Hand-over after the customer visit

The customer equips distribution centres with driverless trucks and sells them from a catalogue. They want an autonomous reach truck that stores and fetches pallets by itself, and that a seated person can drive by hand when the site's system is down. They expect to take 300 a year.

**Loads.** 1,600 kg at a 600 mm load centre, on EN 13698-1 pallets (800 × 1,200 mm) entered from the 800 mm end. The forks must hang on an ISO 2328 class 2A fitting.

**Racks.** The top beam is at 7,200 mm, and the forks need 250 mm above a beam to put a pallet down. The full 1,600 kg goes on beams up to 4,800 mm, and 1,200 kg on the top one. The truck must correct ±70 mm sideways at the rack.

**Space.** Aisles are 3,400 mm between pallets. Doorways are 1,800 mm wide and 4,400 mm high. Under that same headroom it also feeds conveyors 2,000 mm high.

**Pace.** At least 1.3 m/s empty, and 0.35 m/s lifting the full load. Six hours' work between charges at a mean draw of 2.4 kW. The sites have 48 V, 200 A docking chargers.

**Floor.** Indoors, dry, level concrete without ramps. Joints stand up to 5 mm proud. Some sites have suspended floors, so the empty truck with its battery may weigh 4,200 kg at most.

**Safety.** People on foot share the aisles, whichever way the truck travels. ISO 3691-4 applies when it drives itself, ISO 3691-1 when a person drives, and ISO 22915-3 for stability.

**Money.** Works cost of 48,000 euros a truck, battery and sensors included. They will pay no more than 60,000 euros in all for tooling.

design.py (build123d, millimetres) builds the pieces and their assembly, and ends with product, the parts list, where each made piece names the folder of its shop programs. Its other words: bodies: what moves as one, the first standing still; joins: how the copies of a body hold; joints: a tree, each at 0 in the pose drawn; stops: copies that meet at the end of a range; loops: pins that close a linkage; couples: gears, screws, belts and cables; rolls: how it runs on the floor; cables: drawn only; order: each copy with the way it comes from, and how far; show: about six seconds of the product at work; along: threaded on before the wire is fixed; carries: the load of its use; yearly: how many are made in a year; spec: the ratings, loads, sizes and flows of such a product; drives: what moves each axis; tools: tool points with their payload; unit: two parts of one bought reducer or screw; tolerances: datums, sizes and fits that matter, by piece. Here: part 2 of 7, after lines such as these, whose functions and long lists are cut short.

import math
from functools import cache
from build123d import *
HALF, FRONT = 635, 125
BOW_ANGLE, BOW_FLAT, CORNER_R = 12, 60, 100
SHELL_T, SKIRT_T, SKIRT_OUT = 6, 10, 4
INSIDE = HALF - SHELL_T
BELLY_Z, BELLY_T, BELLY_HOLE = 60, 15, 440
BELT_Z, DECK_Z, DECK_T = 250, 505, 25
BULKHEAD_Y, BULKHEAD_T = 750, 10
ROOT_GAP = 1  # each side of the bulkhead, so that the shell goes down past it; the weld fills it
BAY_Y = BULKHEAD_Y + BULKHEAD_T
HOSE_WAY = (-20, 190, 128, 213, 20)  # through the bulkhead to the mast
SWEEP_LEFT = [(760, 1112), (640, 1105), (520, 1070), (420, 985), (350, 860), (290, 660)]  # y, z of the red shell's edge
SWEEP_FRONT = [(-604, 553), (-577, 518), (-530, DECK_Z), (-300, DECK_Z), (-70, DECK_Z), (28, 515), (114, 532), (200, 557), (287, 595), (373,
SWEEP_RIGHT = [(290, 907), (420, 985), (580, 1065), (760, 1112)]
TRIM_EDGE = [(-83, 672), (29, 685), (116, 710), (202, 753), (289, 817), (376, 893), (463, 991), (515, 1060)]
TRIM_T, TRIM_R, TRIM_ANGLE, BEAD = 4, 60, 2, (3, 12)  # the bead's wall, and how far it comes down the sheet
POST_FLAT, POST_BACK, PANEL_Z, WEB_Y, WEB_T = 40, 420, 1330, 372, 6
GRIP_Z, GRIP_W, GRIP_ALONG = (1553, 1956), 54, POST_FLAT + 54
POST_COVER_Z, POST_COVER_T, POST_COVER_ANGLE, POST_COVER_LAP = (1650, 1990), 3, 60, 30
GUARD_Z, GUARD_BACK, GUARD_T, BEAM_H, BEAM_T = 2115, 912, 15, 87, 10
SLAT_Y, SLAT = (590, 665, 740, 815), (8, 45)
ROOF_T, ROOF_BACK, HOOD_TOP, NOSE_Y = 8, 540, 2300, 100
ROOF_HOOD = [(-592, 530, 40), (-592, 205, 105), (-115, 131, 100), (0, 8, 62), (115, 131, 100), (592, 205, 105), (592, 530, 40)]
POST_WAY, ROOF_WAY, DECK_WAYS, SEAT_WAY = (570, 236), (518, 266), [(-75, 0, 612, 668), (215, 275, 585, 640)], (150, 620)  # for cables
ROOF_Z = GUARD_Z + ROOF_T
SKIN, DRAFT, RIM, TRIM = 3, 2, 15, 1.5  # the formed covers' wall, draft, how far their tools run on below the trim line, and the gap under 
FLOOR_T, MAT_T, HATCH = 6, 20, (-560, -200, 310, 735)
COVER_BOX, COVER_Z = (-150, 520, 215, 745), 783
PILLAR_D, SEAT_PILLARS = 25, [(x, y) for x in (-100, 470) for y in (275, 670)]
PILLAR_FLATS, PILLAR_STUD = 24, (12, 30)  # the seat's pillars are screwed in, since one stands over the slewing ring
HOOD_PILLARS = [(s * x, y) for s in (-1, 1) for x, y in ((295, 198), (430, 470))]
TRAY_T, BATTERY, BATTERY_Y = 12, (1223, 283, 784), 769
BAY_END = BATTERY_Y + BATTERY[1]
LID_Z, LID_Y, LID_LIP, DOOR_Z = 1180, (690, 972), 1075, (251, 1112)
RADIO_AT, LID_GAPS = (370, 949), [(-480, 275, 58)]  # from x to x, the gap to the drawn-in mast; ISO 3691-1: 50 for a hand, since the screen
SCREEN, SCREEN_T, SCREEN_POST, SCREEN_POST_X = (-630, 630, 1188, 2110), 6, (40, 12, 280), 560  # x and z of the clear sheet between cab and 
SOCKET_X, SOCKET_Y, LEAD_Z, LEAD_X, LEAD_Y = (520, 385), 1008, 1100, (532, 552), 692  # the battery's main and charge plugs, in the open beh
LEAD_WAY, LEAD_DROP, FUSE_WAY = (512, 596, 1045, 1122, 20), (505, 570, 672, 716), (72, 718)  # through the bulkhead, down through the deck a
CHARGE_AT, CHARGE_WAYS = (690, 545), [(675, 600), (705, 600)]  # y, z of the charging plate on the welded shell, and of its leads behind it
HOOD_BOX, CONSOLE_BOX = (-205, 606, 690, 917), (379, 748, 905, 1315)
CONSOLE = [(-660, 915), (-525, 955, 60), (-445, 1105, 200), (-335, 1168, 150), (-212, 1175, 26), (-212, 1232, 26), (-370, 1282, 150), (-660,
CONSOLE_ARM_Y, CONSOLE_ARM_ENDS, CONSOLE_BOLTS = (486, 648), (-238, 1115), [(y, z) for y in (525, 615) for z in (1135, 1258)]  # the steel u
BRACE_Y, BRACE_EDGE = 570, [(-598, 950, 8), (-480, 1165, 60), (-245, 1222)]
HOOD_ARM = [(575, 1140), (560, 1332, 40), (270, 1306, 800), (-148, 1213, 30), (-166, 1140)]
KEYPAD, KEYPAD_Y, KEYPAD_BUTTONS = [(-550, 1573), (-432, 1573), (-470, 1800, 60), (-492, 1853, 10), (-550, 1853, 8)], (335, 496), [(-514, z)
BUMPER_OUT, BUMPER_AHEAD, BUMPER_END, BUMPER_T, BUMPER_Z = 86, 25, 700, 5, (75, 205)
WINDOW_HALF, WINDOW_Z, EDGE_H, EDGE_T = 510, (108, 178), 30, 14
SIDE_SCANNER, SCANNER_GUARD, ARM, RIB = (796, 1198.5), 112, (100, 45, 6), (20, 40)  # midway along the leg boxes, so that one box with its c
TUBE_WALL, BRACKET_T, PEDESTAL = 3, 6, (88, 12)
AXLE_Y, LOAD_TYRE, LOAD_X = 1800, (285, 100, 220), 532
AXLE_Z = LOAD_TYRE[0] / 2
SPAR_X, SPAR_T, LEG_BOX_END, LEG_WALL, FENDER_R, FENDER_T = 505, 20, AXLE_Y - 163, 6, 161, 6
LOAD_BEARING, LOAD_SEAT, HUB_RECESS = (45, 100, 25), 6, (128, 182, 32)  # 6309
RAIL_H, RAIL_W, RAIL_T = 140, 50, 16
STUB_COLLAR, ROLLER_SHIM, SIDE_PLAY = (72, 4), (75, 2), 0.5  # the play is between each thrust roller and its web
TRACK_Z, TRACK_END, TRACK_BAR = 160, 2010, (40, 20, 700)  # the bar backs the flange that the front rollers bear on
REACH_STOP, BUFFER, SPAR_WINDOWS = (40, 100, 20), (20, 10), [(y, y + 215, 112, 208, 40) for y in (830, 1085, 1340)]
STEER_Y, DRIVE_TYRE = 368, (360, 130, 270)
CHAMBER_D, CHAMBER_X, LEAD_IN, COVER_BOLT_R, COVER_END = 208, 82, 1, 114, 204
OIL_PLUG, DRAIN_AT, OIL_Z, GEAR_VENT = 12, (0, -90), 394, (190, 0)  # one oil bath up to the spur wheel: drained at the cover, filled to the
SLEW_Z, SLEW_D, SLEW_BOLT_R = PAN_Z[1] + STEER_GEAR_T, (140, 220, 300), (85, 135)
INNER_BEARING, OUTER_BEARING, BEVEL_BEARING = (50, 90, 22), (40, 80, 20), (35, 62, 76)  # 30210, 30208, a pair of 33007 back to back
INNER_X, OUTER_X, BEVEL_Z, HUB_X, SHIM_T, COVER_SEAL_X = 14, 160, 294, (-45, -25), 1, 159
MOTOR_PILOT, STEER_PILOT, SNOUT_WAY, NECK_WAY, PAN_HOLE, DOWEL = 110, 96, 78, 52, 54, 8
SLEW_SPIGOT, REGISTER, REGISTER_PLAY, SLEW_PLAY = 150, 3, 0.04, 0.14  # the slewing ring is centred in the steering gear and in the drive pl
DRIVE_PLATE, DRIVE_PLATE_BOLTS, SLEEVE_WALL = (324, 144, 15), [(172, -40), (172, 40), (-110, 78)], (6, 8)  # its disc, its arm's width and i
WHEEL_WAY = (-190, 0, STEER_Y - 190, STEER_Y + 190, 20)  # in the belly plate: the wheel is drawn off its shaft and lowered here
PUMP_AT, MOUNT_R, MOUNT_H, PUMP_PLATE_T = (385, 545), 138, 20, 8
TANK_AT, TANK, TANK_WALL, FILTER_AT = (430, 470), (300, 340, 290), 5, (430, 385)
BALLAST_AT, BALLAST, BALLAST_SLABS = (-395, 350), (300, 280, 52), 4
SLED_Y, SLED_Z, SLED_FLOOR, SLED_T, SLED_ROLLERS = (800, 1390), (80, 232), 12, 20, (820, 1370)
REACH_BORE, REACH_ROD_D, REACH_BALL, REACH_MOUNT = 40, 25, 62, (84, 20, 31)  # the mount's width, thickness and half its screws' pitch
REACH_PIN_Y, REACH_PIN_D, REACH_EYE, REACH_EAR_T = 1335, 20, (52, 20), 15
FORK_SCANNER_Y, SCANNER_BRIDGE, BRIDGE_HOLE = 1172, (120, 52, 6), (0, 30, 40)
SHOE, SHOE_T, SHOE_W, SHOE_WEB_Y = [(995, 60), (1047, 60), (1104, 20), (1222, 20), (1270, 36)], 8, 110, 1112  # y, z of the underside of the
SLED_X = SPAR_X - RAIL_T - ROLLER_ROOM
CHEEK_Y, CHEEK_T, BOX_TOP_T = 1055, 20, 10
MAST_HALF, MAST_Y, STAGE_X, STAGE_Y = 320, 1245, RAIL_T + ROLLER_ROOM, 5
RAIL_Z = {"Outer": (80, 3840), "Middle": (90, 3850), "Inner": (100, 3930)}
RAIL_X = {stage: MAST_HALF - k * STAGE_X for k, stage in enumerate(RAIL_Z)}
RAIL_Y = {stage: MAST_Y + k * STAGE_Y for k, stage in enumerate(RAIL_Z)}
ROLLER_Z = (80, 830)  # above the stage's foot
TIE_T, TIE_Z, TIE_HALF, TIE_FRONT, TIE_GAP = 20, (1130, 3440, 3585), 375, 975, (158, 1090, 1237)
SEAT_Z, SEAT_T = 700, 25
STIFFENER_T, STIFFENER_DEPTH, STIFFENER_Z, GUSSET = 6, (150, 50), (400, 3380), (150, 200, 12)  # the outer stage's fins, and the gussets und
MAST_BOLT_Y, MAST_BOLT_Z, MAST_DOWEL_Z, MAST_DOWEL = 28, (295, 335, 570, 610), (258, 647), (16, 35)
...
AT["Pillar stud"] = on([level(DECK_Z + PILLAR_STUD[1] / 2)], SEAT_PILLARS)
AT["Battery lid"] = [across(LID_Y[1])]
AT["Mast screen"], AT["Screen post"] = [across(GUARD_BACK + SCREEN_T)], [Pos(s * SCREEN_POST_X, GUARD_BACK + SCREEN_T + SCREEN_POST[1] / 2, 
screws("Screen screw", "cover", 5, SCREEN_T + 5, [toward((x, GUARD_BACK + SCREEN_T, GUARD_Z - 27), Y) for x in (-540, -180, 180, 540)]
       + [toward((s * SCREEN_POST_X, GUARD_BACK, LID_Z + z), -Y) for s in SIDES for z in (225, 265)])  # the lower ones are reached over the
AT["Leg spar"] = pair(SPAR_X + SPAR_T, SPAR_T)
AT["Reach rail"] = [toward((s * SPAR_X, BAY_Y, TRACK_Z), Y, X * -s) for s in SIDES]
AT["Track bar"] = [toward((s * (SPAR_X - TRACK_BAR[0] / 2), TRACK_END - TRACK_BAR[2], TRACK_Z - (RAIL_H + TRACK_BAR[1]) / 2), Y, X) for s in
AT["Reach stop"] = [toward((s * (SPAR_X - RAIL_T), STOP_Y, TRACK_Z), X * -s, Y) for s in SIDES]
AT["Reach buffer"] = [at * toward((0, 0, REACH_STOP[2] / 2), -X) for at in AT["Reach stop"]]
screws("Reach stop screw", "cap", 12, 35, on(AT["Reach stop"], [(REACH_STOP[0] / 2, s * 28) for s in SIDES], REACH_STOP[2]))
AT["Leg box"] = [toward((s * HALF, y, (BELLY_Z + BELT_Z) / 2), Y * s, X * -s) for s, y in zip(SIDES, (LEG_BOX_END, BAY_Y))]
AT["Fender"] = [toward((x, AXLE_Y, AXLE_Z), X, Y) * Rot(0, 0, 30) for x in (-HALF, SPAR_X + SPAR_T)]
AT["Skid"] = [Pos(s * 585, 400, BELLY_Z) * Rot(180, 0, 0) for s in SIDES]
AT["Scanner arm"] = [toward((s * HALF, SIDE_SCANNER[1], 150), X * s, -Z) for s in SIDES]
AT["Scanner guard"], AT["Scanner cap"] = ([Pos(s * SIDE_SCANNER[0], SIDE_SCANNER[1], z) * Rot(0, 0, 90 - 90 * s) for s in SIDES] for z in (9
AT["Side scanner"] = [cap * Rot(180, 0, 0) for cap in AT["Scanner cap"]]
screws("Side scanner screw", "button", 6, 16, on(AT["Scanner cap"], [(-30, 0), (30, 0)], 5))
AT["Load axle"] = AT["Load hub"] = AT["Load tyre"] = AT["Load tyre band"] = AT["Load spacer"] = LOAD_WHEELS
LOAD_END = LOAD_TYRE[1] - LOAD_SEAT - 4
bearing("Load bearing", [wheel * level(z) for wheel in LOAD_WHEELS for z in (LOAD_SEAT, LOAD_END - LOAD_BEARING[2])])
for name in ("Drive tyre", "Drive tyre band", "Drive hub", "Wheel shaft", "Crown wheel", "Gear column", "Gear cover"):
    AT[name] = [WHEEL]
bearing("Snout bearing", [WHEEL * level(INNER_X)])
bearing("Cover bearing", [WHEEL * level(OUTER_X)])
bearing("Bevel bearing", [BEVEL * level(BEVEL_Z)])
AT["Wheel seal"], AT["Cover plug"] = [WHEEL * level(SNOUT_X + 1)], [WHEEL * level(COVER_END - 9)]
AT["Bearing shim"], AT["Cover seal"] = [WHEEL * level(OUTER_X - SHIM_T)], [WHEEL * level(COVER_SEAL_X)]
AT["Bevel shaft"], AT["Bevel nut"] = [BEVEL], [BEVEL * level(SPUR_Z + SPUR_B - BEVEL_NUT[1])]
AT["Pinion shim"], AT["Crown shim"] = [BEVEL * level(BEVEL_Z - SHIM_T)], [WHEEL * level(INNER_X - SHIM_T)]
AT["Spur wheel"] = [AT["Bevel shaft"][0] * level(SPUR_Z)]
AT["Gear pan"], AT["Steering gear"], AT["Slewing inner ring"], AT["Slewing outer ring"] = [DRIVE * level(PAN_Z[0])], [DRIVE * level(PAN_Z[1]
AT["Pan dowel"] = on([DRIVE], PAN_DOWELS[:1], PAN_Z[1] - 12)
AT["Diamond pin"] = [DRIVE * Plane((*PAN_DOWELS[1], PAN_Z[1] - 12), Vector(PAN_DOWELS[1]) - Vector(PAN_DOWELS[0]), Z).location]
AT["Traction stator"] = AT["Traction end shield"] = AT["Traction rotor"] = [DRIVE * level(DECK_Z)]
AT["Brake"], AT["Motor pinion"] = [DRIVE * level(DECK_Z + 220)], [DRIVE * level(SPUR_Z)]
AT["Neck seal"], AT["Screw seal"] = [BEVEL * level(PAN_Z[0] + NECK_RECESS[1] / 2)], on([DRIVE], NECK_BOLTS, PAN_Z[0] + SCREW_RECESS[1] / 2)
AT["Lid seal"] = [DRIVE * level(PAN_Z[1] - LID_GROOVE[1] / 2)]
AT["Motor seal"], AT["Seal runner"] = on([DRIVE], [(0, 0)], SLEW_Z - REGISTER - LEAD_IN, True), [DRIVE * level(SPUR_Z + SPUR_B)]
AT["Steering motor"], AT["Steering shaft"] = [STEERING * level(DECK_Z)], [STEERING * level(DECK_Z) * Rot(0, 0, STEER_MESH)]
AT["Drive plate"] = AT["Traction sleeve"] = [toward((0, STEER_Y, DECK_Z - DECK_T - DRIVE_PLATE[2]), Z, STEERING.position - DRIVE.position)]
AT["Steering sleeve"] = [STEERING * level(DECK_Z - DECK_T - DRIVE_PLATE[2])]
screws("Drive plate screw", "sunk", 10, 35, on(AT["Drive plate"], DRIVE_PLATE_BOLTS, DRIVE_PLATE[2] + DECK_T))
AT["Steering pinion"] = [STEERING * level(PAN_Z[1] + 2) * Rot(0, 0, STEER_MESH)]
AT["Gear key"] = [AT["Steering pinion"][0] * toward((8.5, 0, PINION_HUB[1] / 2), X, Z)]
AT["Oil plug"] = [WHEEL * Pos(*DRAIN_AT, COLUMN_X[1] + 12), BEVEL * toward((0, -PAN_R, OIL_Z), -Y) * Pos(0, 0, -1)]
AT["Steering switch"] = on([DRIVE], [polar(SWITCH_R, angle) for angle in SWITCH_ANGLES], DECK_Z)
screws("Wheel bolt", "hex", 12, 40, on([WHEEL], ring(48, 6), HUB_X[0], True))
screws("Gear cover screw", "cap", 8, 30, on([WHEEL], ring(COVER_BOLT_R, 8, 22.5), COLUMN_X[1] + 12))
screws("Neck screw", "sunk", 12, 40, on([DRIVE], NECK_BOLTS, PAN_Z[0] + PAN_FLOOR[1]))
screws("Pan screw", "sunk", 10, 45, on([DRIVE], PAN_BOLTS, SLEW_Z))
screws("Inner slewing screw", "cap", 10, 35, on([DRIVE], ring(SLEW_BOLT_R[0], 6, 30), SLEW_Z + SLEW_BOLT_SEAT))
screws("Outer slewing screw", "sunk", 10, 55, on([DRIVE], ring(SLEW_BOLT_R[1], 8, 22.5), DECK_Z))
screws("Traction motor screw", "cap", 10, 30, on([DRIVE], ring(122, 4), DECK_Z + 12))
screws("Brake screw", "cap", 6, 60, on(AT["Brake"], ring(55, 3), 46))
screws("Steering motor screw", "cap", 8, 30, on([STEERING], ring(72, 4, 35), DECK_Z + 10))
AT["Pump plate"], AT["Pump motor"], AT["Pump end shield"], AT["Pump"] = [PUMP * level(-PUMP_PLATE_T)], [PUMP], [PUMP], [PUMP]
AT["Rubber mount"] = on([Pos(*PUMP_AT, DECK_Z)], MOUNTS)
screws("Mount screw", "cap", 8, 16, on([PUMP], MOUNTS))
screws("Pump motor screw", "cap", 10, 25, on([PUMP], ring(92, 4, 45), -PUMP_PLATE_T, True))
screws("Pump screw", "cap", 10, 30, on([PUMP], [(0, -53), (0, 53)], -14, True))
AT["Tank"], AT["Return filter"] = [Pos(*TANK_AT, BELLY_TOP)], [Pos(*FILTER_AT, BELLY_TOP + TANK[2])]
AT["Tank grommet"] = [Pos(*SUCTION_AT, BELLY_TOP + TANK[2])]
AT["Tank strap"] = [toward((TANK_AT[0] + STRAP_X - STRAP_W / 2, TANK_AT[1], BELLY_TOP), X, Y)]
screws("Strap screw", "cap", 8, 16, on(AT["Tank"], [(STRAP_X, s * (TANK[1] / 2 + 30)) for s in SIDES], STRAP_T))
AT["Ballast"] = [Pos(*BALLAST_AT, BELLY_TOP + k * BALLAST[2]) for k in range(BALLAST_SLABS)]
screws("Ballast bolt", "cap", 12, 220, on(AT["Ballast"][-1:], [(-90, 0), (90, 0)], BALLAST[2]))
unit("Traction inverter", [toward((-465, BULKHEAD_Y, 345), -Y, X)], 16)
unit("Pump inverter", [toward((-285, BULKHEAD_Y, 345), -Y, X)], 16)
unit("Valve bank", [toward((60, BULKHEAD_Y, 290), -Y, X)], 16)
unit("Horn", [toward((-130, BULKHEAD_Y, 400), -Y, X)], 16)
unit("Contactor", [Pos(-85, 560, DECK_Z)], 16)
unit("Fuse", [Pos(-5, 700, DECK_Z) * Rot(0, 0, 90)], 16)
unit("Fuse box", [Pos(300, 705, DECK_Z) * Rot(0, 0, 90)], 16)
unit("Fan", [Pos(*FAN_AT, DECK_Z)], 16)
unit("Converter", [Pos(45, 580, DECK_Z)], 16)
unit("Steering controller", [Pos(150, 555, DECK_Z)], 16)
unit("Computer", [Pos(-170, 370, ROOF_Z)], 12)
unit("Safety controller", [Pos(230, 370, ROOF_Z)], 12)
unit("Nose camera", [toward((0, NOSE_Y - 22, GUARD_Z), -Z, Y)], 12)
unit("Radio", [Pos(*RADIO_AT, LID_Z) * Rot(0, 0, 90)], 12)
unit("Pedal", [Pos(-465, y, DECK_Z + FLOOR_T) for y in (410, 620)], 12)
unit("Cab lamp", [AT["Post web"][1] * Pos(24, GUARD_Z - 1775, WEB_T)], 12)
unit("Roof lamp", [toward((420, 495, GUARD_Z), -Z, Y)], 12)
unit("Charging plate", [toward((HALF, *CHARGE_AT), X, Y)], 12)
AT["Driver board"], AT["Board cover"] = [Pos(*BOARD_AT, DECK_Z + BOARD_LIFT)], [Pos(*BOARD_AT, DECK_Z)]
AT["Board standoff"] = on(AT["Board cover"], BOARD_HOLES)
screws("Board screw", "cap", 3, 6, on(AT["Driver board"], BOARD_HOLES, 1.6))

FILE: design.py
screws("Board cover screw", *COVER_SCREW, on(AT["Board cover"], [(s * (BOARD[0] / 2 + 15), 0) for s in SIDES], SKIN))
AT["Floor plate"], AT["Floor mat"] = [level(DECK_Z)], [level(DECK_Z + FLOOR_T)]
LEG_HOLE = (0, -28, SIDE_SCANNER[1] - BAY_Y)
KEYPAD_HOLE = (-514, KEYPAD_Y[1] + BRACKET_T, 1750)
AT["Cable bushing"] = on(AT["Post web"][1:], WEB_HOLES, WEB_T) + on(AT["Floor plate"], [FLOOR_HOLE], down=True) + [AT["Leg box"][1] * toward(LEG_HOLE, -X), toward(KEYPAD_HOLE, Y)]
screws("Floor screw", "sunk", 6, 16, on([level(DECK_Z + FLOOR_T)], [(x, y) for x in (HATCH[0] - 18, HATCH[1] + 18) for y in (400, 700)]))
screws("Seat screw", "cap", 10, 30, on([level(COVER_Z + FOOT)], SEAT_PILLARS))
screws("Roof hood screw", *COVER_SCREW, on([level(HOOD_TOP)], HOOD_PILLARS))
AT["Lidar"] = [Pos(0, NOSE_Y, HOOD_TOP)]
screws("Lidar screw", "cap", 5, 20, on(AT["Lidar"], [(-38, 0), (38, 0)], 5))
AT["Seat sleeve"], AT["Lidar sleeve"] = on([level(COVER_Z - SKIN)], SEAT_PILLARS), [at * level(-5 - SKIN) for at in AT["Lidar screw"]]
AT["Corner sensor"] = [Pos(s * 612, 345, ROOF_Z) * Rot(0, 0, 90 - 90 * s) for s in SIDES]
screws("Corner sensor screw", "cap", 6, 12, on(AT["Corner sensor"], [(0, -26), (0, 26)], 5))
AT["Beacon"] = [Pos(614, 450, ROOF_Z)]
screws("Beacon screw", "cap", 6, 12, on(AT["Beacon"], [(0, -28), (0, 28)], 5))
screws("Battery hood screw", *COVER_SCREW, on([level(LID_Z + SKIN)], [(x, y) for x in (-120, 200, 520) for y in (HOOD_BOX[2] + 8, HOOD_BOX[3] - 8)]))
screws("Console screw", *COVER_SCREW, on([along(SHELL_T - INSIDE + SKIN)], [(y, z) for y in (CONSOLE_BOX[0] + 8, CONSOLE_BOX[1] - 8) for z in (960, 1170)] + [(y, CONSOLE_BOX[3] - 9) for y in (450, 670)]))
AT["Steering sensor"] = AT["Steering wheel"] = [on_slope(CONSOLE, 6, 0.34, 520)]
AT["Joystick"], AT["Display"], AT["Cab stop button"] = [on_slope(CONSOLE, 5, 0.3, 615)], [on_slope(CONSOLE, 5, 0.48, 525)], [on_slope(HOOD_ARM, 2, 0.66, 752)]
AT["Keypad housing"] = [across(KEYPAD_Y[1])]
AT["Keypad button"] = on(AT["Keypad housing"], KEYPAD_BUTTONS, KEYPAD_Y[1] - KEYPAD_Y[0])
AT["Key switch"] = [on_slope(CONSOLE, 5, 0.66, 626)]
PANEL_UNITS = ("Steering sensor", "Joystick", "Display", "Cab stop button", "Keypad button", "Key switch")
CONSOLE_UNITS = ("Steering sensor", "Joystick", "Display", "Key switch")  # their nuts clamp them to the console's steel arm
AT["Panel nut"] = [at * level(-SKIN - BRACKET_T * (name in CONSOLE_UNITS)) * Rot(180, 0, 0) for name in PANEL_UNITS for at in AT[name]]
AT["Console arm"], AT["Console brace"] = [across(CONSOLE_ARM_Y[1])], [across(BRACE_Y + BRACKET_T / 2)]
screws("Console arm screw", "button", 8, 16, [toward((-INSIDE, y, z), -X) for y, z in CONSOLE_BOLTS])
KEYPAD_EARS = [(KEYPAD[0][0] - 12, z) for z in (1600, 1713, 1826)]
screws("Keypad screw", *COVER_SCREW, on(AT["Keypad housing"], KEYPAD_EARS, SKIN))
AT["Stop box"] = AT["Stop lid"] = AT["Stop button"] = [toward((s * INSIDE, 455, 1146), X * s, Y) for s in SIDES] + [Pos(s * 690, SIDE_SCANNER[1], 150) for s in SIDES]
screws("Stop box screw", "button", 6, 16, on(AT["Stop box"], [(0, -22), (0, 22)], -SHELL_T, True))
AT["Battery"] = [Pos(0, BATTERY_Y + BATTERY[1] / 2, TRAY_Z)]
screws("Battery bolt", "sunk", 12, 30, on(AT["Battery"], [(-250, 0), (250, 0)], -TRAY_T, True))
unit("Battery socket", [Pos(x, SOCKET_Y, TRAY_Z + BATTERY[2] - 6) * Rot(0, 0, 90) for x in SOCKET_X], 16)
AT["Battery plug"] = AT["Battery socket"]
AT["Left door"], AT["Right door"] = [along(-HALF)], [along(INSIDE)]
screws("Door screw", "button", 6, 16, [toward((s * HALF, y, z), X * s) for s in SIDES for y in (800, 955) for z in (BELT_Z + TRAY_T / 2, LID_LIP + 18)])

# bumper
AT["Bumper plate"] = [level(BUMPER_Z[0] - BUMPER_T), level(BUMPER_Z[1])]
AT["Bumper pad"] = pair(HALF + SKIRT_OUT + 10, 10)
AT["Bumper rib"] = [Pos(*walk(SKIRT_TRACK, station(SKIRT_TRACK, x), -2)[:2], BUMPER_Z[0]) * Rot(0, 0, walk(SKIRT_TRACK, station(SKIRT_TRACK, x))[2]) for x in (-410, -150, 150, 410)]
AT["Safety edge"] = [level(BUMPER_Z[0] + EDGE_H / 2 - 2), level(BUMPER_Z[1] - EDGE_H / 2 + 5)]
screws("Bumper screw", "cap", 10, 20, [toward((s * (HALF + SKIRT_OUT + 10), y, 143), X * s) for s in SIDES for y in (400, 600)])
AT["Front scanner"] = [Pos(0, 70, BUMPER_Z[0])]
screws("Front scanner screw", "button", 6, 16, on(AT["Front scanner"], [(-30, 0), (30, 0)], -BUMPER_T, True))

# reach carriage
AT["Reach floor"], AT["Reach side plate"] = [level(SLED_Z[0] - SLED_FLOOR)], pair(SLED_X, SLED_T)
AT["Reach cross plate"], AT["Mast cheek"] = [across(SLED_Y[0] + SLED_T), across(CHEEK_Y)], pair(MAST_HALF + CHEEK_T, CHEEK_T)
AT["Reach lug"] = [across(SLED_Y[1]) * Pos(s * (SLED_X - SLED_T + MAST_HALF + CHEEK_T) / 2, 0, 0) for s in SIDES]
REACH_X = AT["Reach lug"][0].position.X
AT["Reach box top"] = [Pos(x, 0, SLED_Z[1] - BOX_TOP_T) for x in (REACH_X, -REACH_X)]
AT["Reach barrel"] = AT["Reach rod"] = AT["Reach mount"] = [toward((x, BAY_Y, TRACK_Z), Y, X) for x in (REACH_X, -REACH_X)]
CLEVIS_HALF = REACH_EYE[1] / 2 + 1
AT["Upper reach ear"], AT["Lower reach ear"], AT["Reach pin"] = ([Pos(x, REACH_PIN_Y, TRACK_Z + z) for x in (REACH_X, -REACH_X)] for z in (CLEVIS_HALF, -CLEVIS_HALF - REACH_EAR_T, -CLEVIS_HALF))
screws("Reach barrel screw", "cap", 10, 30, on(AT["Reach mount"], [(sx * REACH_MOUNT[2], sz * REACH_MOUNT[2]) for sx in SIDES for sz in SIDES], REACH_MOUNT[1]))
BRIDGE_Z = SLED_Z[0] + SCANNER_BRIDGE[1]
AT["Scanner bridge"], AT["Fork scanner"] = [toward((0, CHEEK_Y, BRIDGE_Z), Y, -Z)], [Pos(0, FORK_SCANNER_Y, BRIDGE_Z - SCANNER_BRIDGE[2]) * Rot(180, 0, 0)]
screws("Fork scanner screw", "button", 6, 16, on([Pos(0, FORK_SCANNER_Y, BRIDGE_Z)], [(-30, 0), (30, 0)]))
AT["Scanner shoe"], AT["Shoe web"] = [along(-SHOE_W / 2)], [across(SHOE_WEB_Y + SHOE_T)]
screws("Shoe screw", "cap", 10, 20, on([level(SHOE[0][1])], [(s * 35, SHOE[0][0] + 22) for s in SIDES], 0, True))
AT["Cable bushing"].append(AT["Scanner bridge"][0] * toward(BRIDGE_HOLE, -X))
AT["Cable bushing"] += [toward((INSIDE - SHELL_T, y, z), -X) for y, z in CHARGE_WAYS] + [AT["Leg box"][0] * toward(LEG_HOLE, -X)]
MAST_BOLTS, AT["Mast dowel"] = ([toward((s * (MAST_HALF + CHEEK_T), MAST_Y + RAIL_H / 2 + sy * MAST_BOLT_Y, z), X * s) for s in SIDES for sy in SIDES for z in heights] for heights in (MAST_BOLT_Z, MAST_DOWEL_Z))
screws("Mast bolt", "hex", 12, 35, MAST_BOLTS)

# mast
for stage in RAIL_Z:
    AT[stage + " rail"] = [Pos(s * RAIL_X[stage], RAIL_Y[stage] + RAIL_H / 2, RAIL_Z[stage][0]) * Rot(0, 0, 90 + 90 * s) for s in SIDES]
for stage in ("Middle", "Inner"):  # their rollers stand off the middle of the web, so each has a left and a right rail
    AT[f"Left {stage.lower()} rail"], AT[f"Right {stage.lower()} rail"] = ([at] for at in AT.pop(stage + " rail"))
ROLLERS = {"reach": [(SLED_X, y, TRACK_Z) for y in SLED_ROLLERS],
           "middle": [(RAIL_X["Middle"], RAIL_Y["Outer"] + RAIL_H / 2, RAIL_Z["Middle"][0] + z) for z in ROLLER_Z],
           "inner": [(RAIL_X["Inner"], RAIL_Y["Middle"] + RAIL_H / 2, RAIL_Z["Inner"][0] + z) for z in ROLLER_Z],
           "carriage": [(CARRIAGE_X, RAIL_Y["Inner"] + RAIL_H / 2, z) for z in CARRIAGE_ROLLERS]}
AT["Roller stub"] = [toward((s * x, y, z), X * s, Z if body == "reach" else Y) for body in ROLLERS for s in SIDES for x, y, z in ROLLERS[body]]
AT["Roller shim"] = [stub * level(STUB_COLLAR[1]) for stub in AT["Roller stub"]]
AT["Roller"] = AT["Roller inner ring"] = [shim * level(ROLLER_SHIM[1]) for shim in AT["Roller shim"]]
AT["Outer tie"], AT["Top tie"], AT["Ram seat"] = [level(z) for z in TIE_Z[:2]], [level(TIE_Z[2])], [level(SEAT_Z - SEAT_T)]
AT["Tie corner"] = [Pos(-275, TIE_FRONT + 4, TIE_Z[2]) * Rot(0, 180, 0), Pos(275, TIE_FRONT + 4, TIE_Z[1] + TIE_T)]
AT["Foot stiffener"] = AT["Lower stiffener"] = AT["Upper stiffener"] = pair(MAST_HALF, STIFFENER_T)
AT["Seat gusset"] = [Pos(s * (MAST_HALF - STIFFENER_T), RAM_Y + 40, SEAT_Z - SEAT_T) * Rot(0, 0, 90 + 90 * s) * across(GUSSET[2] / 2) for s in SIDES]
AT["Riser"], AT["Encoder post"], AT["Encoder plate"] = [Pos(*RISER_AT, TIE_Z[0])], [Pos(*ENCODER_AT, TIE_Z[0] + TIE_T)], [Pos(*ENCODER_AT, ENCODER_Z - 8)]
AT["Height encoder"] = [Pos(*ENCODER_AT, ENCODER_Z)]
screws("Height encoder screw", "cap", 8, 20, on(AT["Encoder plate"], [(-54, 0), (54, 0)], 0, True))
AT["Post plug"] = [Pos((DUCT_X[0] + DUCT_X[1]) / 2, DUCT_Y + DUCT_DEPTH / 2, DUCT_Z[2])]
AT["Duct post"] = [Pos((DUCT_X[0] + DUCT_X[1]) / 2, DUCT_Y + DUCT_DEPTH / 2, DUCT_Z[0])]
AT["Cable duct"] = [Pos((DUCT_X[2] + DUCT_X[3]) / 2, DUCT_Y + DUCT_DEPTH, DUCT_Z[0]) * Rot(0, 0, -90)]
AT["Duct tie"], AT["Duct head"] = [across(DUCT_Y) * Pos(0, z, 0) for z in DUCT_TIES], [across(DUCT_Y)]
AT["Duct cleat"] = [toward(((DUCT_X[2] + DUCT_X[3]) / 2, DUCT_Y + DUCT_DEPTH - TUBE_WALL, CLEAT_Z), -Y, X)]
screws("Duct cleat screw", "cap", 5, 45, on(AT["Duct cleat"], [(s * CLEAT_SCREWS[0], t * CLEAT_SCREWS[1]) for s in SIDES for t in SIDES], CLEAT[2]))
AT["Post grommet"] = [toward(((DUCT_X[0] + DUCT_X[1]) / 2, DUCT_Y, POST_GROMMET_Z), -Y)]
AT["Middle foot tie"], AT["Hat tie"], AT["Head plate"], AT["Head band"] = [across(RAIL_Y["Middle"])], [level(HAT_Z[0])], [level(HEAD_Z)], [level(HEAD_Z - HEAD_BAND)]
AT["Guide pad"] = [toward((s * (RAIL_X["Inner"] + SIDE_PLAY), RAIL_Y["Inner"] + RAIL_H / 2, HEAD_Z + TIE_T), Z, X * s) for s in SIDES]
AT["Guide pad washer"] = on(AT["Guide pad"], GUIDE_SCREWS, GUIDE_PAD[2])
screws("Guide pad screw", "cap", 10, 30, on(AT["Guide pad washer"], [(0, 0)], GUIDE_WASHER[2]))
AT["Inner foot tie"], AT["Inner tie"] = ([across(RAIL_Y["Inner"] + INNER_TIE[1]) * Pos(0, z, 0) for z in heights] for heights in (INNER_TIE_Z[:1], INNER_TIE_Z[1:]))
AT["Anchor angle"] = [toward((-ANCHOR_ANGLE[3] / 2, RAIL_Y["Inner"], FOOT_Z), X, -Y)]
screws("Anchor angle bolt", "hex", 12, 35, [toward((x, RAIL_Y["Inner"] - ANCHOR_ANGLE[2], INNER_TIE_Z[0] + 40), -Y) for x in (-85, -30, 30, 85)])
AT["Free lift seat"], AT["Free lift clamp"] = [level(FREE_SEAT_Z - SEAT_T)], [level(CLAMP_Z - SEAT_T)]
AT["Free lift spine"] = pair(*SPINE[:2])
AT["Ram base"], AT["Main barrel"], AT["Free lift barrel"] = [Pos(ram.position) for ram in RAMS], [ram * level(BASE_H) for ram in RAMS[:2]], [RAMS[2] * level(BASE_H)]
AT["Ram collar"], AT["Gland"], AT["Wiper"] = [gland * level(GLAND_H - GLAND_LIP - COLLAR_H) for gland in GLANDS], GLANDS, [gland * level(GLAND_H - SEAL[1]) for gland in GLANDS]
PORTS = [base * toward((0, -BARREL_D / 2, PORT_Z), -Y, X) for base in AT["Ram base"]]
VENTS = [gland * toward((0, -COLLAR_D / 2, VENT_Z), -Y, X) for gland in GLANDS]
AT["Burst valve"], AT["Burst valve elbow"], AT["Bleed screw"], AT["Breather"] = PORTS[:2], PORTS[2:], VENTS[:2], [VENTS[2], DRIVE * Pos(*GEAR_VENT, SLEW_Z)]
PISTONS = [ram * level(ROD_FOOT - PISTON_H) for ram in RAMS]
AT["Guide piston"], AT["Piston"], AT["Piston seal"] = PISTONS[:2], PISTONS[2:], [PISTONS[2] * level(PISTON_SEAL_Z)]
AT["Gland seal"], AT["Rod seal"] = ([gland * level(z) for gland in GLANDS] for z in (GLAND_SEAL_Z, ROD_SEAL_Z))
AT["Bonded seal"] = [PISTONS[2] * level(18)]
AT["Main rod"], AT["Free lift rod"], AT["Yoke"] = [ram * level(ROD_FOOT - ROD_SEAT) for ram in RAMS[:2]], [RAMS[2] * level(ROD_FOOT - ROD_SEAT)], YOKES
AT["Sheave"] = AT["Sheave pin"] = SHEAVES
bearing("Sheave bearing", SHEAVES)
PULLEY_Z = YOKE[0] / 2 + PULLEY_GAP
PULLEY_END = PULLEY_Z + PULLEY_B + PULLEY_GAP
PIN_END = PULLEY_END - PULLEY_RECESS[1]
AT["Hose pulley"] = [sheave * level(PULLEY_Z) for sheave in SHEAVES]
screws("Ram base screw", "cap", 12, 40, on(RAMS, [(0, 0)], -SEAT_T, True))
screws("Piston screw", "cap", 16, 50, on(PISTONS, [(0, 0)], 18, True))
screws("Rod screw", "cap", 16, 45, on(YOKES, [(0, 0)], YOKE_FLOOR))
screws("Yoke screw", "sunk", 8, 30, on([Pos(s * RAM_X, RAM_Y, 0) for s in SIDES], [(-28, 0), (28, 0)], HEAD_Z + TIE_T))
AT["Chain anchor"] = ([Pos(s * (RAM_X + CHAIN_R), RAM_Y, TIE_Z[1] + TIE_T) for s in SIDES] + [Pos(s * (RAM_X - CHAIN_R), RAM_Y, FOOT_Z) for s in SIDES]
                      + [Pos(0, FREE_Y - CHAIN_R, CLAMP_Z) * Rot(0, 0, 90), Pos(0, FREE_Y + CHAIN_R, CARRIAGE_Z[1]) * Rot(0, 0, 90)])
AT["Anchor lock nut"] = AT["Chain anchor"]
AT["Anchor nut"] = [at * level(-(TIE_T if k < 4 else SEAT_T)) * Rot(180, 0, 0) for k, at in enumerate(AT["Chain anchor"])]
unit("Lift manifold", [Pos(*MANIFOLD_AT, SEAT_Z) * Rot(0, 0, 90)], 16)
unit("Mast lamp", [Pos(*MAST_LAMP_AT, TIE_Z[2] + TIE_T) * Rot(0, 0, 90)], 16)
AT["Stage switch"] = AT["Stage switch band"] = [Pos(RAM_X, RAM_Y, STAGE_SWITCH_Z)]
AT["Stage target"] = [toward((RAM_X + STAGE_SWITCH[0] - TARGET_GAP - STAGE_TARGET[0] / 2, RAIL_Y["Middle"] - HAT_T, STAGE_SWITCH_Z), -Y, X)]
screws("Stage target screw", "button", 5, 30, on(AT["Stage target"], [(0, s * TARGET_SCREW_PITCH / 2) for s in SIDES], STAGE_TARGET[2]))
unit("Free lift encoder", [Pos(-58, FREE_Y - 62, CLAMP_Z)], 16)

# fork carriage
AT["Carriage plate"], AT["Carriage top"], AT["Carriage base"] = pair(CARRIAGE_X, CARRIAGE_T), [level(CARRIAGE_Z[1] - SEAT_T)], [level(TILT_PIN[1] - 50 - SEAT_T)]
AT["Tilt barrel"] = AT["Tilt rod"] = [toward((0, CARRIAGE_Y[0], TILT_PIN[1]), Y, -X)]
AT["Carriage rib"], AT["Tilt key"] = [across(CARRIAGE_RIB_Y + CARRIAGE_RIB[0])], on(AT["Carriage base"], [(0, TILT_KEY_Y)], SEAT_T - TILT_KEY_SUNK)
screws("Tilt barrel screw", "cap", 12, 45, on(AT["Carriage base"], [(x, TILT_KEY_Y + s * 24) for x in (-52, 52) for s in SIDES], 0, True))
unit("Diverter valve", [Pos(92, 1335, CARRIAGE_Z[1])], 16)
EAR_X = CARRIAGE_X - CARRIAGE_T - 0.5
AT["Tilt frame"], AT["Tilt ear"], AT["Tilt lug"] = [across(FRAME_Y)], pair(EAR_X, EAR_T), pair(LUG_X, LUG_T)
AT["Tilt slipper"] = [at * Pos(*TILT_PIN, 0) for at in AT["Tilt lug"]]
AT["Tilt bush"] = [at * Pos(*PIVOT, 0) for at in AT["Tilt ear"]]
AT["Pivot pin"], AT["Tilt pin"] = [along(-CARRIAGE_X) * Pos(*PIVOT, 0)], [along(-30) * Pos(*TILT_PIN, 0)]
BACKREST_Y = APRON_Y - APRON_T / 2
AT["Apron"], AT["Load backrest"] = [across(APRON_Y)], [across(BACKREST_Y + BACKREST_FLAT[1] / 2)]
BAR_X = APRON_NECK + FORK_BAR[0] / 2

AT["Fork bar"] = [AT["Apron"][0] * Pos(s * BAR_X, z, 0) * Rot(0, 0, turn) for z, turn in zip(APRON_Z, (180, 0)) for s in SIDES]
AT["Backrest rail"] = [toward((-APRON_HALF, BACKREST_Y, BACKREST_Z[1] - BACKREST_FLAT[0] / 2), X, Z)]
AT["Backrest bar"] = [Pos(APRON_HALF * (2 * (k + 1) / (BACKREST_BARS + 1) - 1), BACKREST_Y, BACKREST_Z[1]) for k in range(BACKREST_BARS)]
screws("Backrest screw", "cap", 10, 25, [toward((s * (APRON_HALF + BACKREST_FLAT[0]), BACKREST_Y, BACKREST_Z[0] + z), X * s) for s in SIDES for z in (20, 110)])
HOOK_Y = FRAME_Y - FRAME_T / 2
HOOKS = [toward((-HOOK_HALF, HOOK_Y, APRON_TOP), X, -Z), toward((-HOOK_HALF, HOOK_Y, FRAME_Z[0] - 0.5 - LINER_FLOOR - HOOK[2]), X, Z)]
AT["Apron hook"], AT["Lower apron hook"] = HOOKS[:1], HOOKS[1:]
AT["Slide liner"] = [at * Pos(HOOK[2], 0, 0) for at in HOOKS]
screws("Liner screw", "cap", 8, 14, [at * toward((0, 0, HOOK_HALF + s * 120), -X) for at in HOOKS for s in SIDES])  # their tips stand in the liners, 5 under the sliding face
AT["Shift barrel"] = AT["Shift rod"] = [toward((0, *SHIFT_AXIS), X, Y)]
screws("Shift barrel screw", "cap", 10, 25, [toward((x, FRAME_Y + 8, SHIFT_AXIS[1] + z), Y) for x in (-105, 75) for z in (-40, 40)])
screws("Shift rod screw", "sunk", 10, 35, [toward((APRON_WINDOW[0] + 20, APRON_Y, SHIFT_AXIS[1] + z), Y) for z in (-30, 0, 30)])
AT["Fork"] = AT["Fork tip sensor"] = pair(FORK_SPANS[0] / 2, FORK[1])
NOTCH_X = [(over - FORK[1]) / 2 for over in FORK_SPANS]
FORK_TRAVEL = (APRON_NECK + FORK_HOOK[0] / 2 - NOTCH_X[0], APRON_HALF - FORK_SPANS[0] / 2)  # from the apron's shoulder at the lip's end out to the backrest's leg
AT["Latch body"] = AT["Latch pin"] = [Pos(s * NOTCH_X[0], LATCH_Y, APRON_Z[1]) for s in SIDES]
unit("Pallet camera", [toward((0, APRON_Y, CAMERA_Z), Y, Z)], 16)
unit("Pallet sensor", [toward((0, APRON_Y, PALLET_SENSOR_Z), Y, Z)], 16)
AT["Camera guard"] = [toward((s * 140, APRON_Y, CAMERA_Z), Y, X) for s in SIDES]

# shaft ends: a washer with a countersunk screw
AT["Small end washer"] = [AT["Motor pinion"][0] * Rot(180, 0, 0), AT["Steering pinion"][0] * Rot(180, 0, 0), *[sheave * level(PIN_END) for sheave in SHEAVES]]
AT["Large end washer"] = [*[wheel * level(LOAD_END) for wheel in LOAD_WHEELS], WHEEL * level(OUTER_X + OUTER_BEARING[2]), AT["Pivot pin"][0] * level(2 * CARRIAGE_X)]
screws("Small end screw", "sunk", 8, 20, on(AT["Small end washer"], [(0, 0)], SMALL_WASHER[1]))
screws("Large end screw", "sunk", 12, 30, on(AT["Large end washer"], [(0, 0)], LARGE_WASHER[1]))


def met(piece, name, copy=0, only=slice(None)):
    """Where the copies of name stand in the coordinates of a piece."""
    return [AT[piece][copy].inverse() * at for at in AT[name][only]]


def seen(piece, name, copy=0, only=slice(None)):
    return [(at.position.X, at.position.Y) for at in met(piece, name, copy, only)]


def clearance_holes(piece, *names, copy=0, only=slice(None)):
    for name in names:
        kind, d, length = SCREWS[name]
        with Locations(*met(piece, name, copy, only)):
            Cylinder((COVER_HOLE if kind == "cover" else CLEAR[d]) / 2, length, align=HIGH, mode=CUT)
            if kind == "sunk":
                Cone(d / 2, 1.12 * d, 0.62 * d, align=HIGH, mode=CUT)


def tapped_holes(piece, *names, copy=0, only=slice(None), blind=False):
    """Blind threads run two pitches past the screw's tip, and their core holes three more."""
    for name in names:
        _, d, length = SCREWS[name]
        with Locations(*met(piece, name, copy, only)):
            Cylinder(d / 2, length + (2 * PITCH[d] if blind else 16), align=HIGH, mode=CUT)
            if blind:
                Cylinder(round(d - PITCH[d], 1) / 2, length + 5 * PITCH[d], align=HIGH, mode=CUT)


# ================================================================ chassis
@cache
def make_belly_plate():
    with BuildPart() as p:
        with BuildSketch():
            add(plan(-SHELL_T, BULKHEAD_Y))
            pierce(BELLY_HOLE, (0, STEER_Y))
            add(oblong(*WHEEL_WAY), mode=CUT)
        extrude(amount=BELLY_T)
        tapped_holes("Belly plate", "Ballast bolt", "Strap screw")
    return p.part


@cache
def make_deck():
    with BuildPart() as p:  # one plate, welded at its rim only
        with BuildSketch():
            add(plan(-SHELL_T, BULKHEAD_Y))
            add(oblong(*HATCH, 25), mode=CUT)
            for way in (*DECK_WAYS, LEAD_DROP):
                add(oblong(*way, 15), mode=CUT)
            pierce(MOTOR_PILOT + 2 * SLEEVE_WALL[1] + 4, (0, STEER_Y))
            pierce(STEER_PILOT + 2 * SLEEVE_WALL[1] + 4, *seen("Deck", "Steering motor"))
            pierce(170, PUMP_AT)
            pierce(100, FILTER_AT)
            pierce(40, POST_WAY)
            pierce(30, FUSE_WAY)
        extrude(amount=DECK_T)
        boss(12, 0, DECK_T, seen("Deck", "Steering switch"), CUT)
        clearance_holes("Deck", "Outer slewing screw", "Drive plate screw")
        tapped_holes("Deck", "Traction motor screw", "Steering motor screw", "Contactor screw", "Fuse screw", "Fuse box screw", "Fan screw", "Converter screw", "Steering controller screw", "Floor screw")
        tapped_holes("Deck", "Board cover screw", blind=True)
        boss(8, 0, DECK_T, seen("Deck", "Rubber mount"), CUT)
        boss(PILLAR_STUD[0], 0, DECK_T, SEAT_PILLARS, CUT)
        boss(3, DECK_T - 7, DECK_T, seen("Deck", "Board standoff"), CUT)
        boss(2.5, DECK_T - 9, DECK_T, seen("Deck", "Board standoff"), CUT)
    return p.part


@cache
def make_drive_plate():
    (d, arm, t), (motor,) = DRIVE_PLATE, seen("Drive plate", "Steering motor")
    with BuildPart() as p:  # it is screwed under the finished chassis, so no weld draws its fits, and the wheel's load presses it against the deck
        with BuildSketch() as plate:
            Circle(d / 2)
            with Locations((motor[0] / 2, 0)):
                SlotCenterToCenter(motor[0], arm)
            fillet(plate.vertices().filter_by(lambda v: d / 4 < v.X < d / 2), 20)
        extrude(amount=t)
        boss(SLEW_D[2], 0, REGISTER, mode=CUT)
        for pilot, at in ((MOTOR_PILOT, (0, 0)), (STEER_PILOT, motor)):
            boss(pilot + 2 * SLEEVE_WALL[0], 0, t, [at], CUT)
        clearance_holes("Drive plate", "Outer slewing screw")
        tapped_holes("Drive plate", "Drive plate screw")
    return p.part


def pilot_sleeve(pilot):
    """It is pressed into the drive plate, and stands free in the deck."""
    (seat, d), t = (pilot + 2 * wall for wall in SLEEVE_WALL), DRIVE_PLATE[2]
    top = t + DECK_T - 2
    with BuildPart() as p:
        revolve(lathe((pilot, 0), (seat - 1, 0), (seat + 0.08, LEAD_IN), (seat + 0.08, t), (d, t), (d, top), (pilot + 1, top), (pilot, top - 0.5)), Axis.Z)
    return p.part


@cache
def make_traction_sleeve():
    return pilot_sleeve(MOTOR_PILOT)


@cache
def make_steering_sleeve():
    return pilot_sleeve(STEER_PILOT)


@cache
def make_bulkhead():
    with BuildPart() as p:
        with BuildSketch():
            add(oblong(-INSIDE, INSIDE, BELLY_Z, BELT_Z - 10))
            add(oblong(ROOT_GAP - INSIDE, INSIDE - ROOT_GAP, BELLY_Z, LID_Z - SHELL_T))
            pierce(REACH_BORE + 18, (REACH_X, TRACK_Z), (-REACH_X, TRACK_Z))
            add(oblong(*HOSE_WAY), mode=CUT)
            add(oblong(305, 355, 395, 440, 15), mode=CUT)  # cables from the lid
            add(oblong(*LEAD_WAY), mode=CUT)
            pierce(30, (580, TRACK_Z), (-580, TRACK_Z))
        extrude(amount=BULKHEAD_T)
        tapped_holes("Bulkhead", "Traction inverter screw", "Pump inverter screw", "Valve bank screw", "Horn screw", "Reach barrel screw")
    return p.part


@cache
def make_edge_trim():
    with BuildPart() as p:
        extrude(level(-2) * (oblong(*HOSE_WAY, -6) - oblong(*HOSE_WAY, 2)), BULKHEAD_T + 4, dir=Z)
        extrude(oblong(*HOSE_WAY, -7) - oblong(*HOSE_WAY), BULKHEAD_T, dir=Z, mode=CUT)
    return p.part


@cache
def make_skirt():
    with BuildPart() as p:
        extrude(level(BELLY_Z) * band(SKIRT_TRACK, SKIRT_T), BELT_Z - BELLY_Z, dir=Z)
        tapped_holes("Skirt", "Bumper screw")
        for x, z in ((0, 100), (90, 140)):  # the scanner's and the safety edges' cables
            peg(16, (x, FRONT - 10, z), Y, 30, CUT)
    return p.part


@cache
def make_red_shell():
    edge = ([(BAY_Y - y, z) for y, z in SWEEP_LEFT] + [(station(SHELL_TRACK, x), z) for x, z in SWEEP_FRONT] + [(span(SHELL_TRACK) - BAY_Y + y, z) for y, z in SWEEP_RIGHT])
    with BuildPart() as p:
        extrude(level(BELT_Z) * band(SHELL_TRACK, SHELL_T), LID_Z - BELT_Z, dir=Z)
        add(above(SHELL_TRACK, edge, SHELL_T), mode=CUT)
        tapped_holes("Red shell", "Charging plate screw")
        for y, z in CHARGE_WAYS:
            peg(BUSHING_D + 2, (INSIDE, y, z), X, SHELL_T, CUT)
    return p.part


def above_trim(lift=0):
    edge = [(0, TRIM_EDGE[0][1])] + [(station(TRIM_TRACK, x), z) for x, z in TRIM_EDGE]
    return level(lift) * above(TRIM_TRACK, edge, TRIM_T)


@cache
def make_side_trim():
    with BuildPart() as p:
        extrude(level(DECK_Z) * band(TRIM_TRACK, TRIM_T), LID_Z - DECK_Z, dir=Z)
        add(above_trim(), mode=CUT)
    return p.part


@cache
def make_trim_bead():
    wall, depth = BEAD
    with BuildPart() as p:
        extrude(level(DECK_Z) * band(stretch(TRIM_TRACK, 1, span(TRIM_TRACK) - 1), TRIM_T + 2 * wall, -wall), LID_Z - DECK_Z, dir=Z)
        add(above_trim(-depth), mode=Mode.INTERSECT)
        add(above_trim(wall), mode=CUT)
        add(make_side_trim(), mode=CUT)
    return p.part

def post(opening):
    """Its opening is a hand grip on the left, and on the right the way to the cables."""
    x, y, heading = walk(RIGHT_POST_TRACK, GRIP_ALONG, CORNER_R - SHELL_T)
    out = Vector(*polar(1, heading - 90))
    grip = [(toward(Vector(x, y) + out * r, out, Z.cross(out)) * oblong(-GRIP_W * r / 188, GRIP_W * r / 188, *opening, GRIP_W * r / 240)).outer_wire() for r in (70, 110)]
    with BuildPart() as p:
        extrude(level(DECK_Z) * band(RIGHT_POST_TRACK, SHELL_T), GUARD_Z - DECK_Z, dir=Z)
        extrude(along(INSIDE - 20) * outline([(POST_BACK, PANEL_Z, 60), (BULKHEAD_Y - 40, PANEL_Z, 40), (BAY_Y, LID_Z - 20), (BAY_Y, GUARD_Z + 1), (POST_BACK, GUARD_Z + 1)]), 30, dir=X, mode=CUT)
        add(Solid.make_loft(grip, ruled=True), mode=CUT)
        for y0 in (500, 610):  # vents
            for z in (1180, 1205, 1230):
                extrude(along(INSIDE - 20) * oblong(y0, y0 + 90, z, z + 11, 5), 30, dir=X, mode=CUT)
        clearance_holes("Right post", "Stop box screw", only=slice(2, 4))
        peg(14, AT["Stop box"][1].position, -X, SHELL_T, CUT)
    return p.part


@cache
def make_right_post():
    with BuildPart() as p:
        add(post((POST_COVER_Z[0] + POST_COVER_LAP, POST_COVER_Z[1] - POST_COVER_LAP)))
        tapped_holes("Right post", "Post cover screw")
        peg(11, AT["Charging plate screw"][1].position, -X, FOOT + 2 * SHELL_T, CUT)
        for y, z in CHARGE_WAYS:
            peg(BUSHING_D, (INSIDE, y, z), -X, SHELL_T, CUT)
    return p.part


@cache
def make_post_cover():
    with BuildPart() as p:
        extrude(level(POST_COVER_Z[0]) * band(POST_COVER_TRACK, POST_COVER_T), POST_COVER_Z[1] - POST_COVER_Z[0], dir=Z)
        clearance_holes("Post cover", "Post cover screw")
    return p.part


@cache
def make_left_post():
    with BuildPart() as p:
        add(post(GRIP_Z))
        mirror(about=Plane.YZ, mode=Mode.REPLACE)
        tapped_holes("Left post", "Console screw")
        clearance_holes("Left post", "Console arm screw")
    return p.part


@cache
def make_post_web():
    with BuildPart() as p:
        with BuildSketch():
            add(oblong(0, (WEB_ENDS[1] - WEB_ENDS[0]).length, 0, GUARD_Z - DECK_Z))
            pierce(BUSHING_D, *WEB_HOLES)  # cables
            pierce(44, (60, 45))
        extrude(amount=WEB_T)
        tapped_holes("Post web", "Cab lamp screw", copy=1)
    return p.part


@cache
def make_guard_beam():
    with BuildPart() as p:
        extrude(level(GUARD_Z - BEAM_H) * band(BEAM_TRACK, BEAM_T), BEAM_H, dir=Z)
        tapped_holes("Guard beam", "Guard beam screw")
    return p.part


@cache
def make_guard_arm():
    with BuildPart() as p:
        extrude(outline([(WEB_Y + 13, GUARD_Z - BEAM_H), (GUARD_BACK, GUARD_Z - 55), (GUARD_BACK, GUARD_Z), (WEB_Y + 13, GUARD_Z)]), GUARD_T)
    return p.part


@cache
def make_guard_rear_beam():
    with BuildPart() as p:
        extrude(oblong(-GUARD_HALF, GUARD_HALF, GUARD_Z - 55, GUARD_Z), GUARD_T)
        tapped_holes("Guard rear beam", "Screen screw", only=slice(4))
    return p.part


@cache
def make_mast_screen():
    with BuildPart() as p:  # it keeps the driver's arms from the mast's moving stages
        extrude(oblong(*SCREEN), SCREEN_T)
        clearance_holes("Mast screen", "Screen screw")
    return p.part


@cache
def make_screen_post():
    with BuildPart() as p:
        Box(*SCREEN_POST, align=LOW)
        tapped_holes("Screen post", "Screen screw", only=slice(4, 6))
    return p.part


@cache
def make_guard_slat():
    with BuildPart() as p:
        Box(*SLAT, 2 * GUARD_HALF, align=LOW)
    return p.part


@cache
def make_roof_plate():
    with BuildPart() as p:
        with BuildSketch():
            add(plan(0, ROOF_BACK))
            add(outline(ROOF_HOOD, -2))
            pierce(40, ROOF_WAY)
            pierce(26, (0, NOSE_Y + 12), (-520, 508))
        extrude(amount=ROOF_T)
        tapped_holes("Roof plate", "Computer screw", "Safety controller screw", "Nose camera screw", "Corner sensor screw", "Beacon screw", "Roof lamp screw")
    return p.part


@cache
def make_hood_pillar():
    with BuildPart() as p:
        boss(PILLAR_D, 0, HOOD_TOP - SKIN - ROOF_Z)
        tapped_holes("Hood pillar", "Roof hood screw", only=slice(1), blind=True)
    return p.part


@cache
def make_seat_pillar():
    d, length = PILLAR_STUD
    with BuildPart() as p:
        hexagon(PILLAR_FLATS, 0, COVER_Z - SKIN - DECK_Z)
        tapped_holes("Seat pillar", "Seat screw", only=slice(1), blind=True)
        boss(d, 0, length / 2 + 2 * PITCH[d], mode=CUT)
        boss(round(d - PITCH[d], 1), 0, length / 2 + 5 * PITCH[d], mode=CUT)
    return p.part


def set_screw(d, length):
    with BuildPart() as p:
        boss(d, -length, 0)
        with BuildSketch():
            RegularPolygon(d / 4, 6, major_radius=False)
        extrude(amount=-d / 3, mode=CUT)
    return p.part


@cache
def make_pillar_stud():
    return set_screw(*PILLAR_STUD)  # set half its length into the deck with thread lock


@cache
def make_lidar_pedestal():
    with BuildPart() as p:
        boss(PEDESTAL[0], 0, HOOD_TOP - SKIN - ROOF_Z)
        boss(PEDESTAL[0] - 2 * PEDESTAL[1], 0, HOOD_TOP, mode=CUT)
        peg(22, (0, 0, 60), Y, 50, CUT)
        tapped_holes("Lidar pedestal", "Lidar screw", blind=True)
    return p.part


@cache
def make_keypad_bracket():
    with BuildPart() as p:
        extrude(level(KEYPAD[0][1] - 8) * band(KEYPAD_TRACK, BRACKET_T), KEYPAD[-1][1] - KEYPAD[0][1] + 16, dir=Z)
        extrude(across(KEYPAD_Y[1] + 10) * outline([(-420, KEYPAD[0][1] - 10), (-420, 1900), (-496, 1900), (-466, 1790)]), 20, dir=-Y, mode=CUT)
        tapped_holes("Keypad bracket", "Keypad screw")
        peg(BUSHING_D, KEYPAD_HOLE, -Y, BRACKET_T, CUT)
    return p.part


@cache
def make_battery_tray():
    with BuildPart() as p:
        with BuildSketch():
            add(oblong(-INSIDE, INSIDE, BAY_Y, BAY_END))
            for x0, x1 in ((-450, -300), (-200, 200), (300, 450)):
                add(oblong(x0, x1, BAY_Y + 70, BAY_END - 70, 30), mode=CUT)
        extrude(amount=TRAY_T)
        clearance_holes("Battery tray", "Battery bolt")
        tapped_holes("Battery tray", "Door screw", only=slice(0, None, 2), blind=True)
    return p.part


@cache
def make_battery_lid():
    with BuildPart() as p:
        extrude(band(LID_TRACK, SHELL_T), LID_Y[1] - LID_Y[0], dir=Z)
        for x0, x1 in ((-HALF, HOOD_BOX[0]), (HOOD_BOX[1] - 6, HALF)):
            block(x0, x1, 0, LID_Z + 1, LID_Y[1] - BAY_Y, LID_Y[1], CUT)
        for x0, x1, gap in LID_GAPS:
            block(x0, x1, 0, LID_Z + 1, 0, LID_Y[1] - TIE_FRONT + gap, CUT)
        peg(30, (0, LID_Z, LID_Y[1] - 820), -Y, SHELL_T, CUT)  # cables
        peg(14, (RADIO_AT[0], LID_Z, LID_Y[1] - RADIO_AT[1]), -Y, SHELL_T, CUT)
        tapped_holes("Battery lid", "Battery hood screw", "Radio screw", "Door screw")
    return p.part


def door(name):
    extrude(oblong(BAY_Y + 3, BAY_END, *DOOR_Z, 12), SHELL_T)
    clearance_holes(name, "Door screw")
    for y, z in seen(name, "Door screw", only=slice(0, 4, 2)):  # it drops onto its lower screws
        block(y - CLEAR[6] / 2, y + CLEAR[6] / 2, DOOR_Z[0], z, 0, SHELL_T, CUT)


@cache
def make_left_door():
    with BuildPart() as p:
        door("Left door")
    return p.part


@cache
def make_right_door():
    with BuildPart() as p:
        door("Right door")
    return p.part


def footwell():
    add(plan(-SHELL_T - 1, BULKHEAD_Y - 2))
    web = [(-end.X + 9, end.Y + 5) for end in (WEB_ENDS[0] - WEB_WAY * 60, WEB_ENDS[1])]
    add(outline([web[0], (web[0][0], 0), (COVER_BOX[0] - 6, 0), (COVER_BOX[0] - 6, BAY_Y), (web[1][0], BAY_Y), web[1]]), mode=Mode.INTERSECT)


@cache
def make_floor_plate():
    with BuildPart() as p:
        with BuildSketch():
            footwell()
            pierce(14, *seen("Floor plate", "Pedal"))
            pierce(BUSHING_D, FLOOR_HOLE)  # the console's cable
        extrude(amount=FLOOR_T)
        clearance_holes("Floor plate", "Floor screw")
        tapped_holes("Floor plate", "Pedal screw")
    return p.part


@cache
def make_floor_mat():
    with BuildPart() as p:
        with BuildSketch():
            footwell()
            for x, y in seen("Floor mat", "Pedal"):
                add(oblong(x - 34, x + 34, y - 59, y + 59, 6), mode=CUT)
            pierce(BUSHING_D, FLOOR_HOLE)
        extrude(amount=MAT_T)
    return p.part


@cache
def make_ballast():
    w, d, h = BALLAST
    with BuildPart() as p:
        extrude(oblong(-w / 2, w / 2, -d / 2, d / 2, 25), h, taper=DRAFT)
        boss(CLEAR[12] + 1, 0, h, seen("Ballast", "Ballast bolt"), CUT)
    return p.part


@cache
def make_skid():
    with BuildPart() as p:
        revolve(lathe((0, 0), (60, 0), (60, 42), (48, 48), (0, 48)), Axis.Z)
    return p.part

# ================================================================ legs and load wheels
@cache
def make_leg_spar():
    with BuildPart() as p:
        with BuildSketch():
            add(outline([(BAY_Y, BELLY_Z), (TRACK_END, BELLY_Z, 8), (TRACK_END, BELT_Z, 18), (BAY_Y, BELT_Z)]))
            for window in SPAR_WINDOWS:
                add(oblong(*window), mode=CUT)
            with Locations((AXLE_Y, AXLE_Z)):
                Circle(FENDER_R)
            add(oblong(BAY_Y, 2 * AXLE_Y, -BELLY_Z, BELLY_Z), mode=CUT)
            pierce(50.3, (AXLE_Y, AXLE_Z))
        extrude(amount=SPAR_T)
    return p.part


@cache
def make_reach_rail():
    with BuildPart() as p:
        extrude(channel(RAIL_H, RAIL_W, RAIL_T), TRACK_END - BAY_Y)
        tapped_holes("Reach rail", "Reach stop screw", only=slice(2))
    return p.part


@cache
def make_track_bar():
    with BuildPart() as p:
        Box(*TRACK_BAR, align=LOW)
    return p.part


@cache
def make_reach_stop():
    length, h, t = REACH_STOP
    with BuildPart() as p:
        extrude(oblong(0, length, -h / 2, h / 2, 3), t)
        clearance_holes("Reach stop", "Reach stop screw", only=slice(2))
        peg(6, (0, 0, t / 2), X, 12, CUT)
        peg(6 - PITCH[6], (0, 0, t / 2), X, 15, CUT)
    return p.part


@cache
def make_reach_buffer():
    with BuildPart() as p:
        boss(BUFFER[0] - 0.5, 0, BUFFER[1])
        boss(6, -10, 0)
    return p.part


@cache
def make_leg_box():
    with BuildPart() as p:
        extrude(channel(BELT_Z - BELLY_Z, HALF - SPAR_X - SPAR_T, LEG_WALL), LEG_BOX_END - BAY_Y)
        peg(BUSHING_D, LEG_HOLE, X, LEG_WALL, CUT)
    return p.part


@cache
def make_fender():
    with BuildPart() as p:
        extrude(band(FENDER_TRACK, FENDER_T), HALF - SPAR_X - SPAR_T, dir=Z)
    return p.part


@cache
def make_load_axle():
    face, seat, end = SPAR_X + SPAR_T - LOAD_X, LOAD_BEARING[0] + 0.01, LOAD_END - 0.5
    with BuildPart() as p:
        revolve(lathe((0, face - 18), (48, face - 18), (50, face - 17), (50, face), (62, face), (62, LOAD_SEAT), (seat, LOAD_SEAT), (seat, end - 1), (seat - 2, end), (0, end)), Axis.Z)
        tapped_holes("Load axle", "Large end screw", only=slice(1), blind=True)
    return p.part
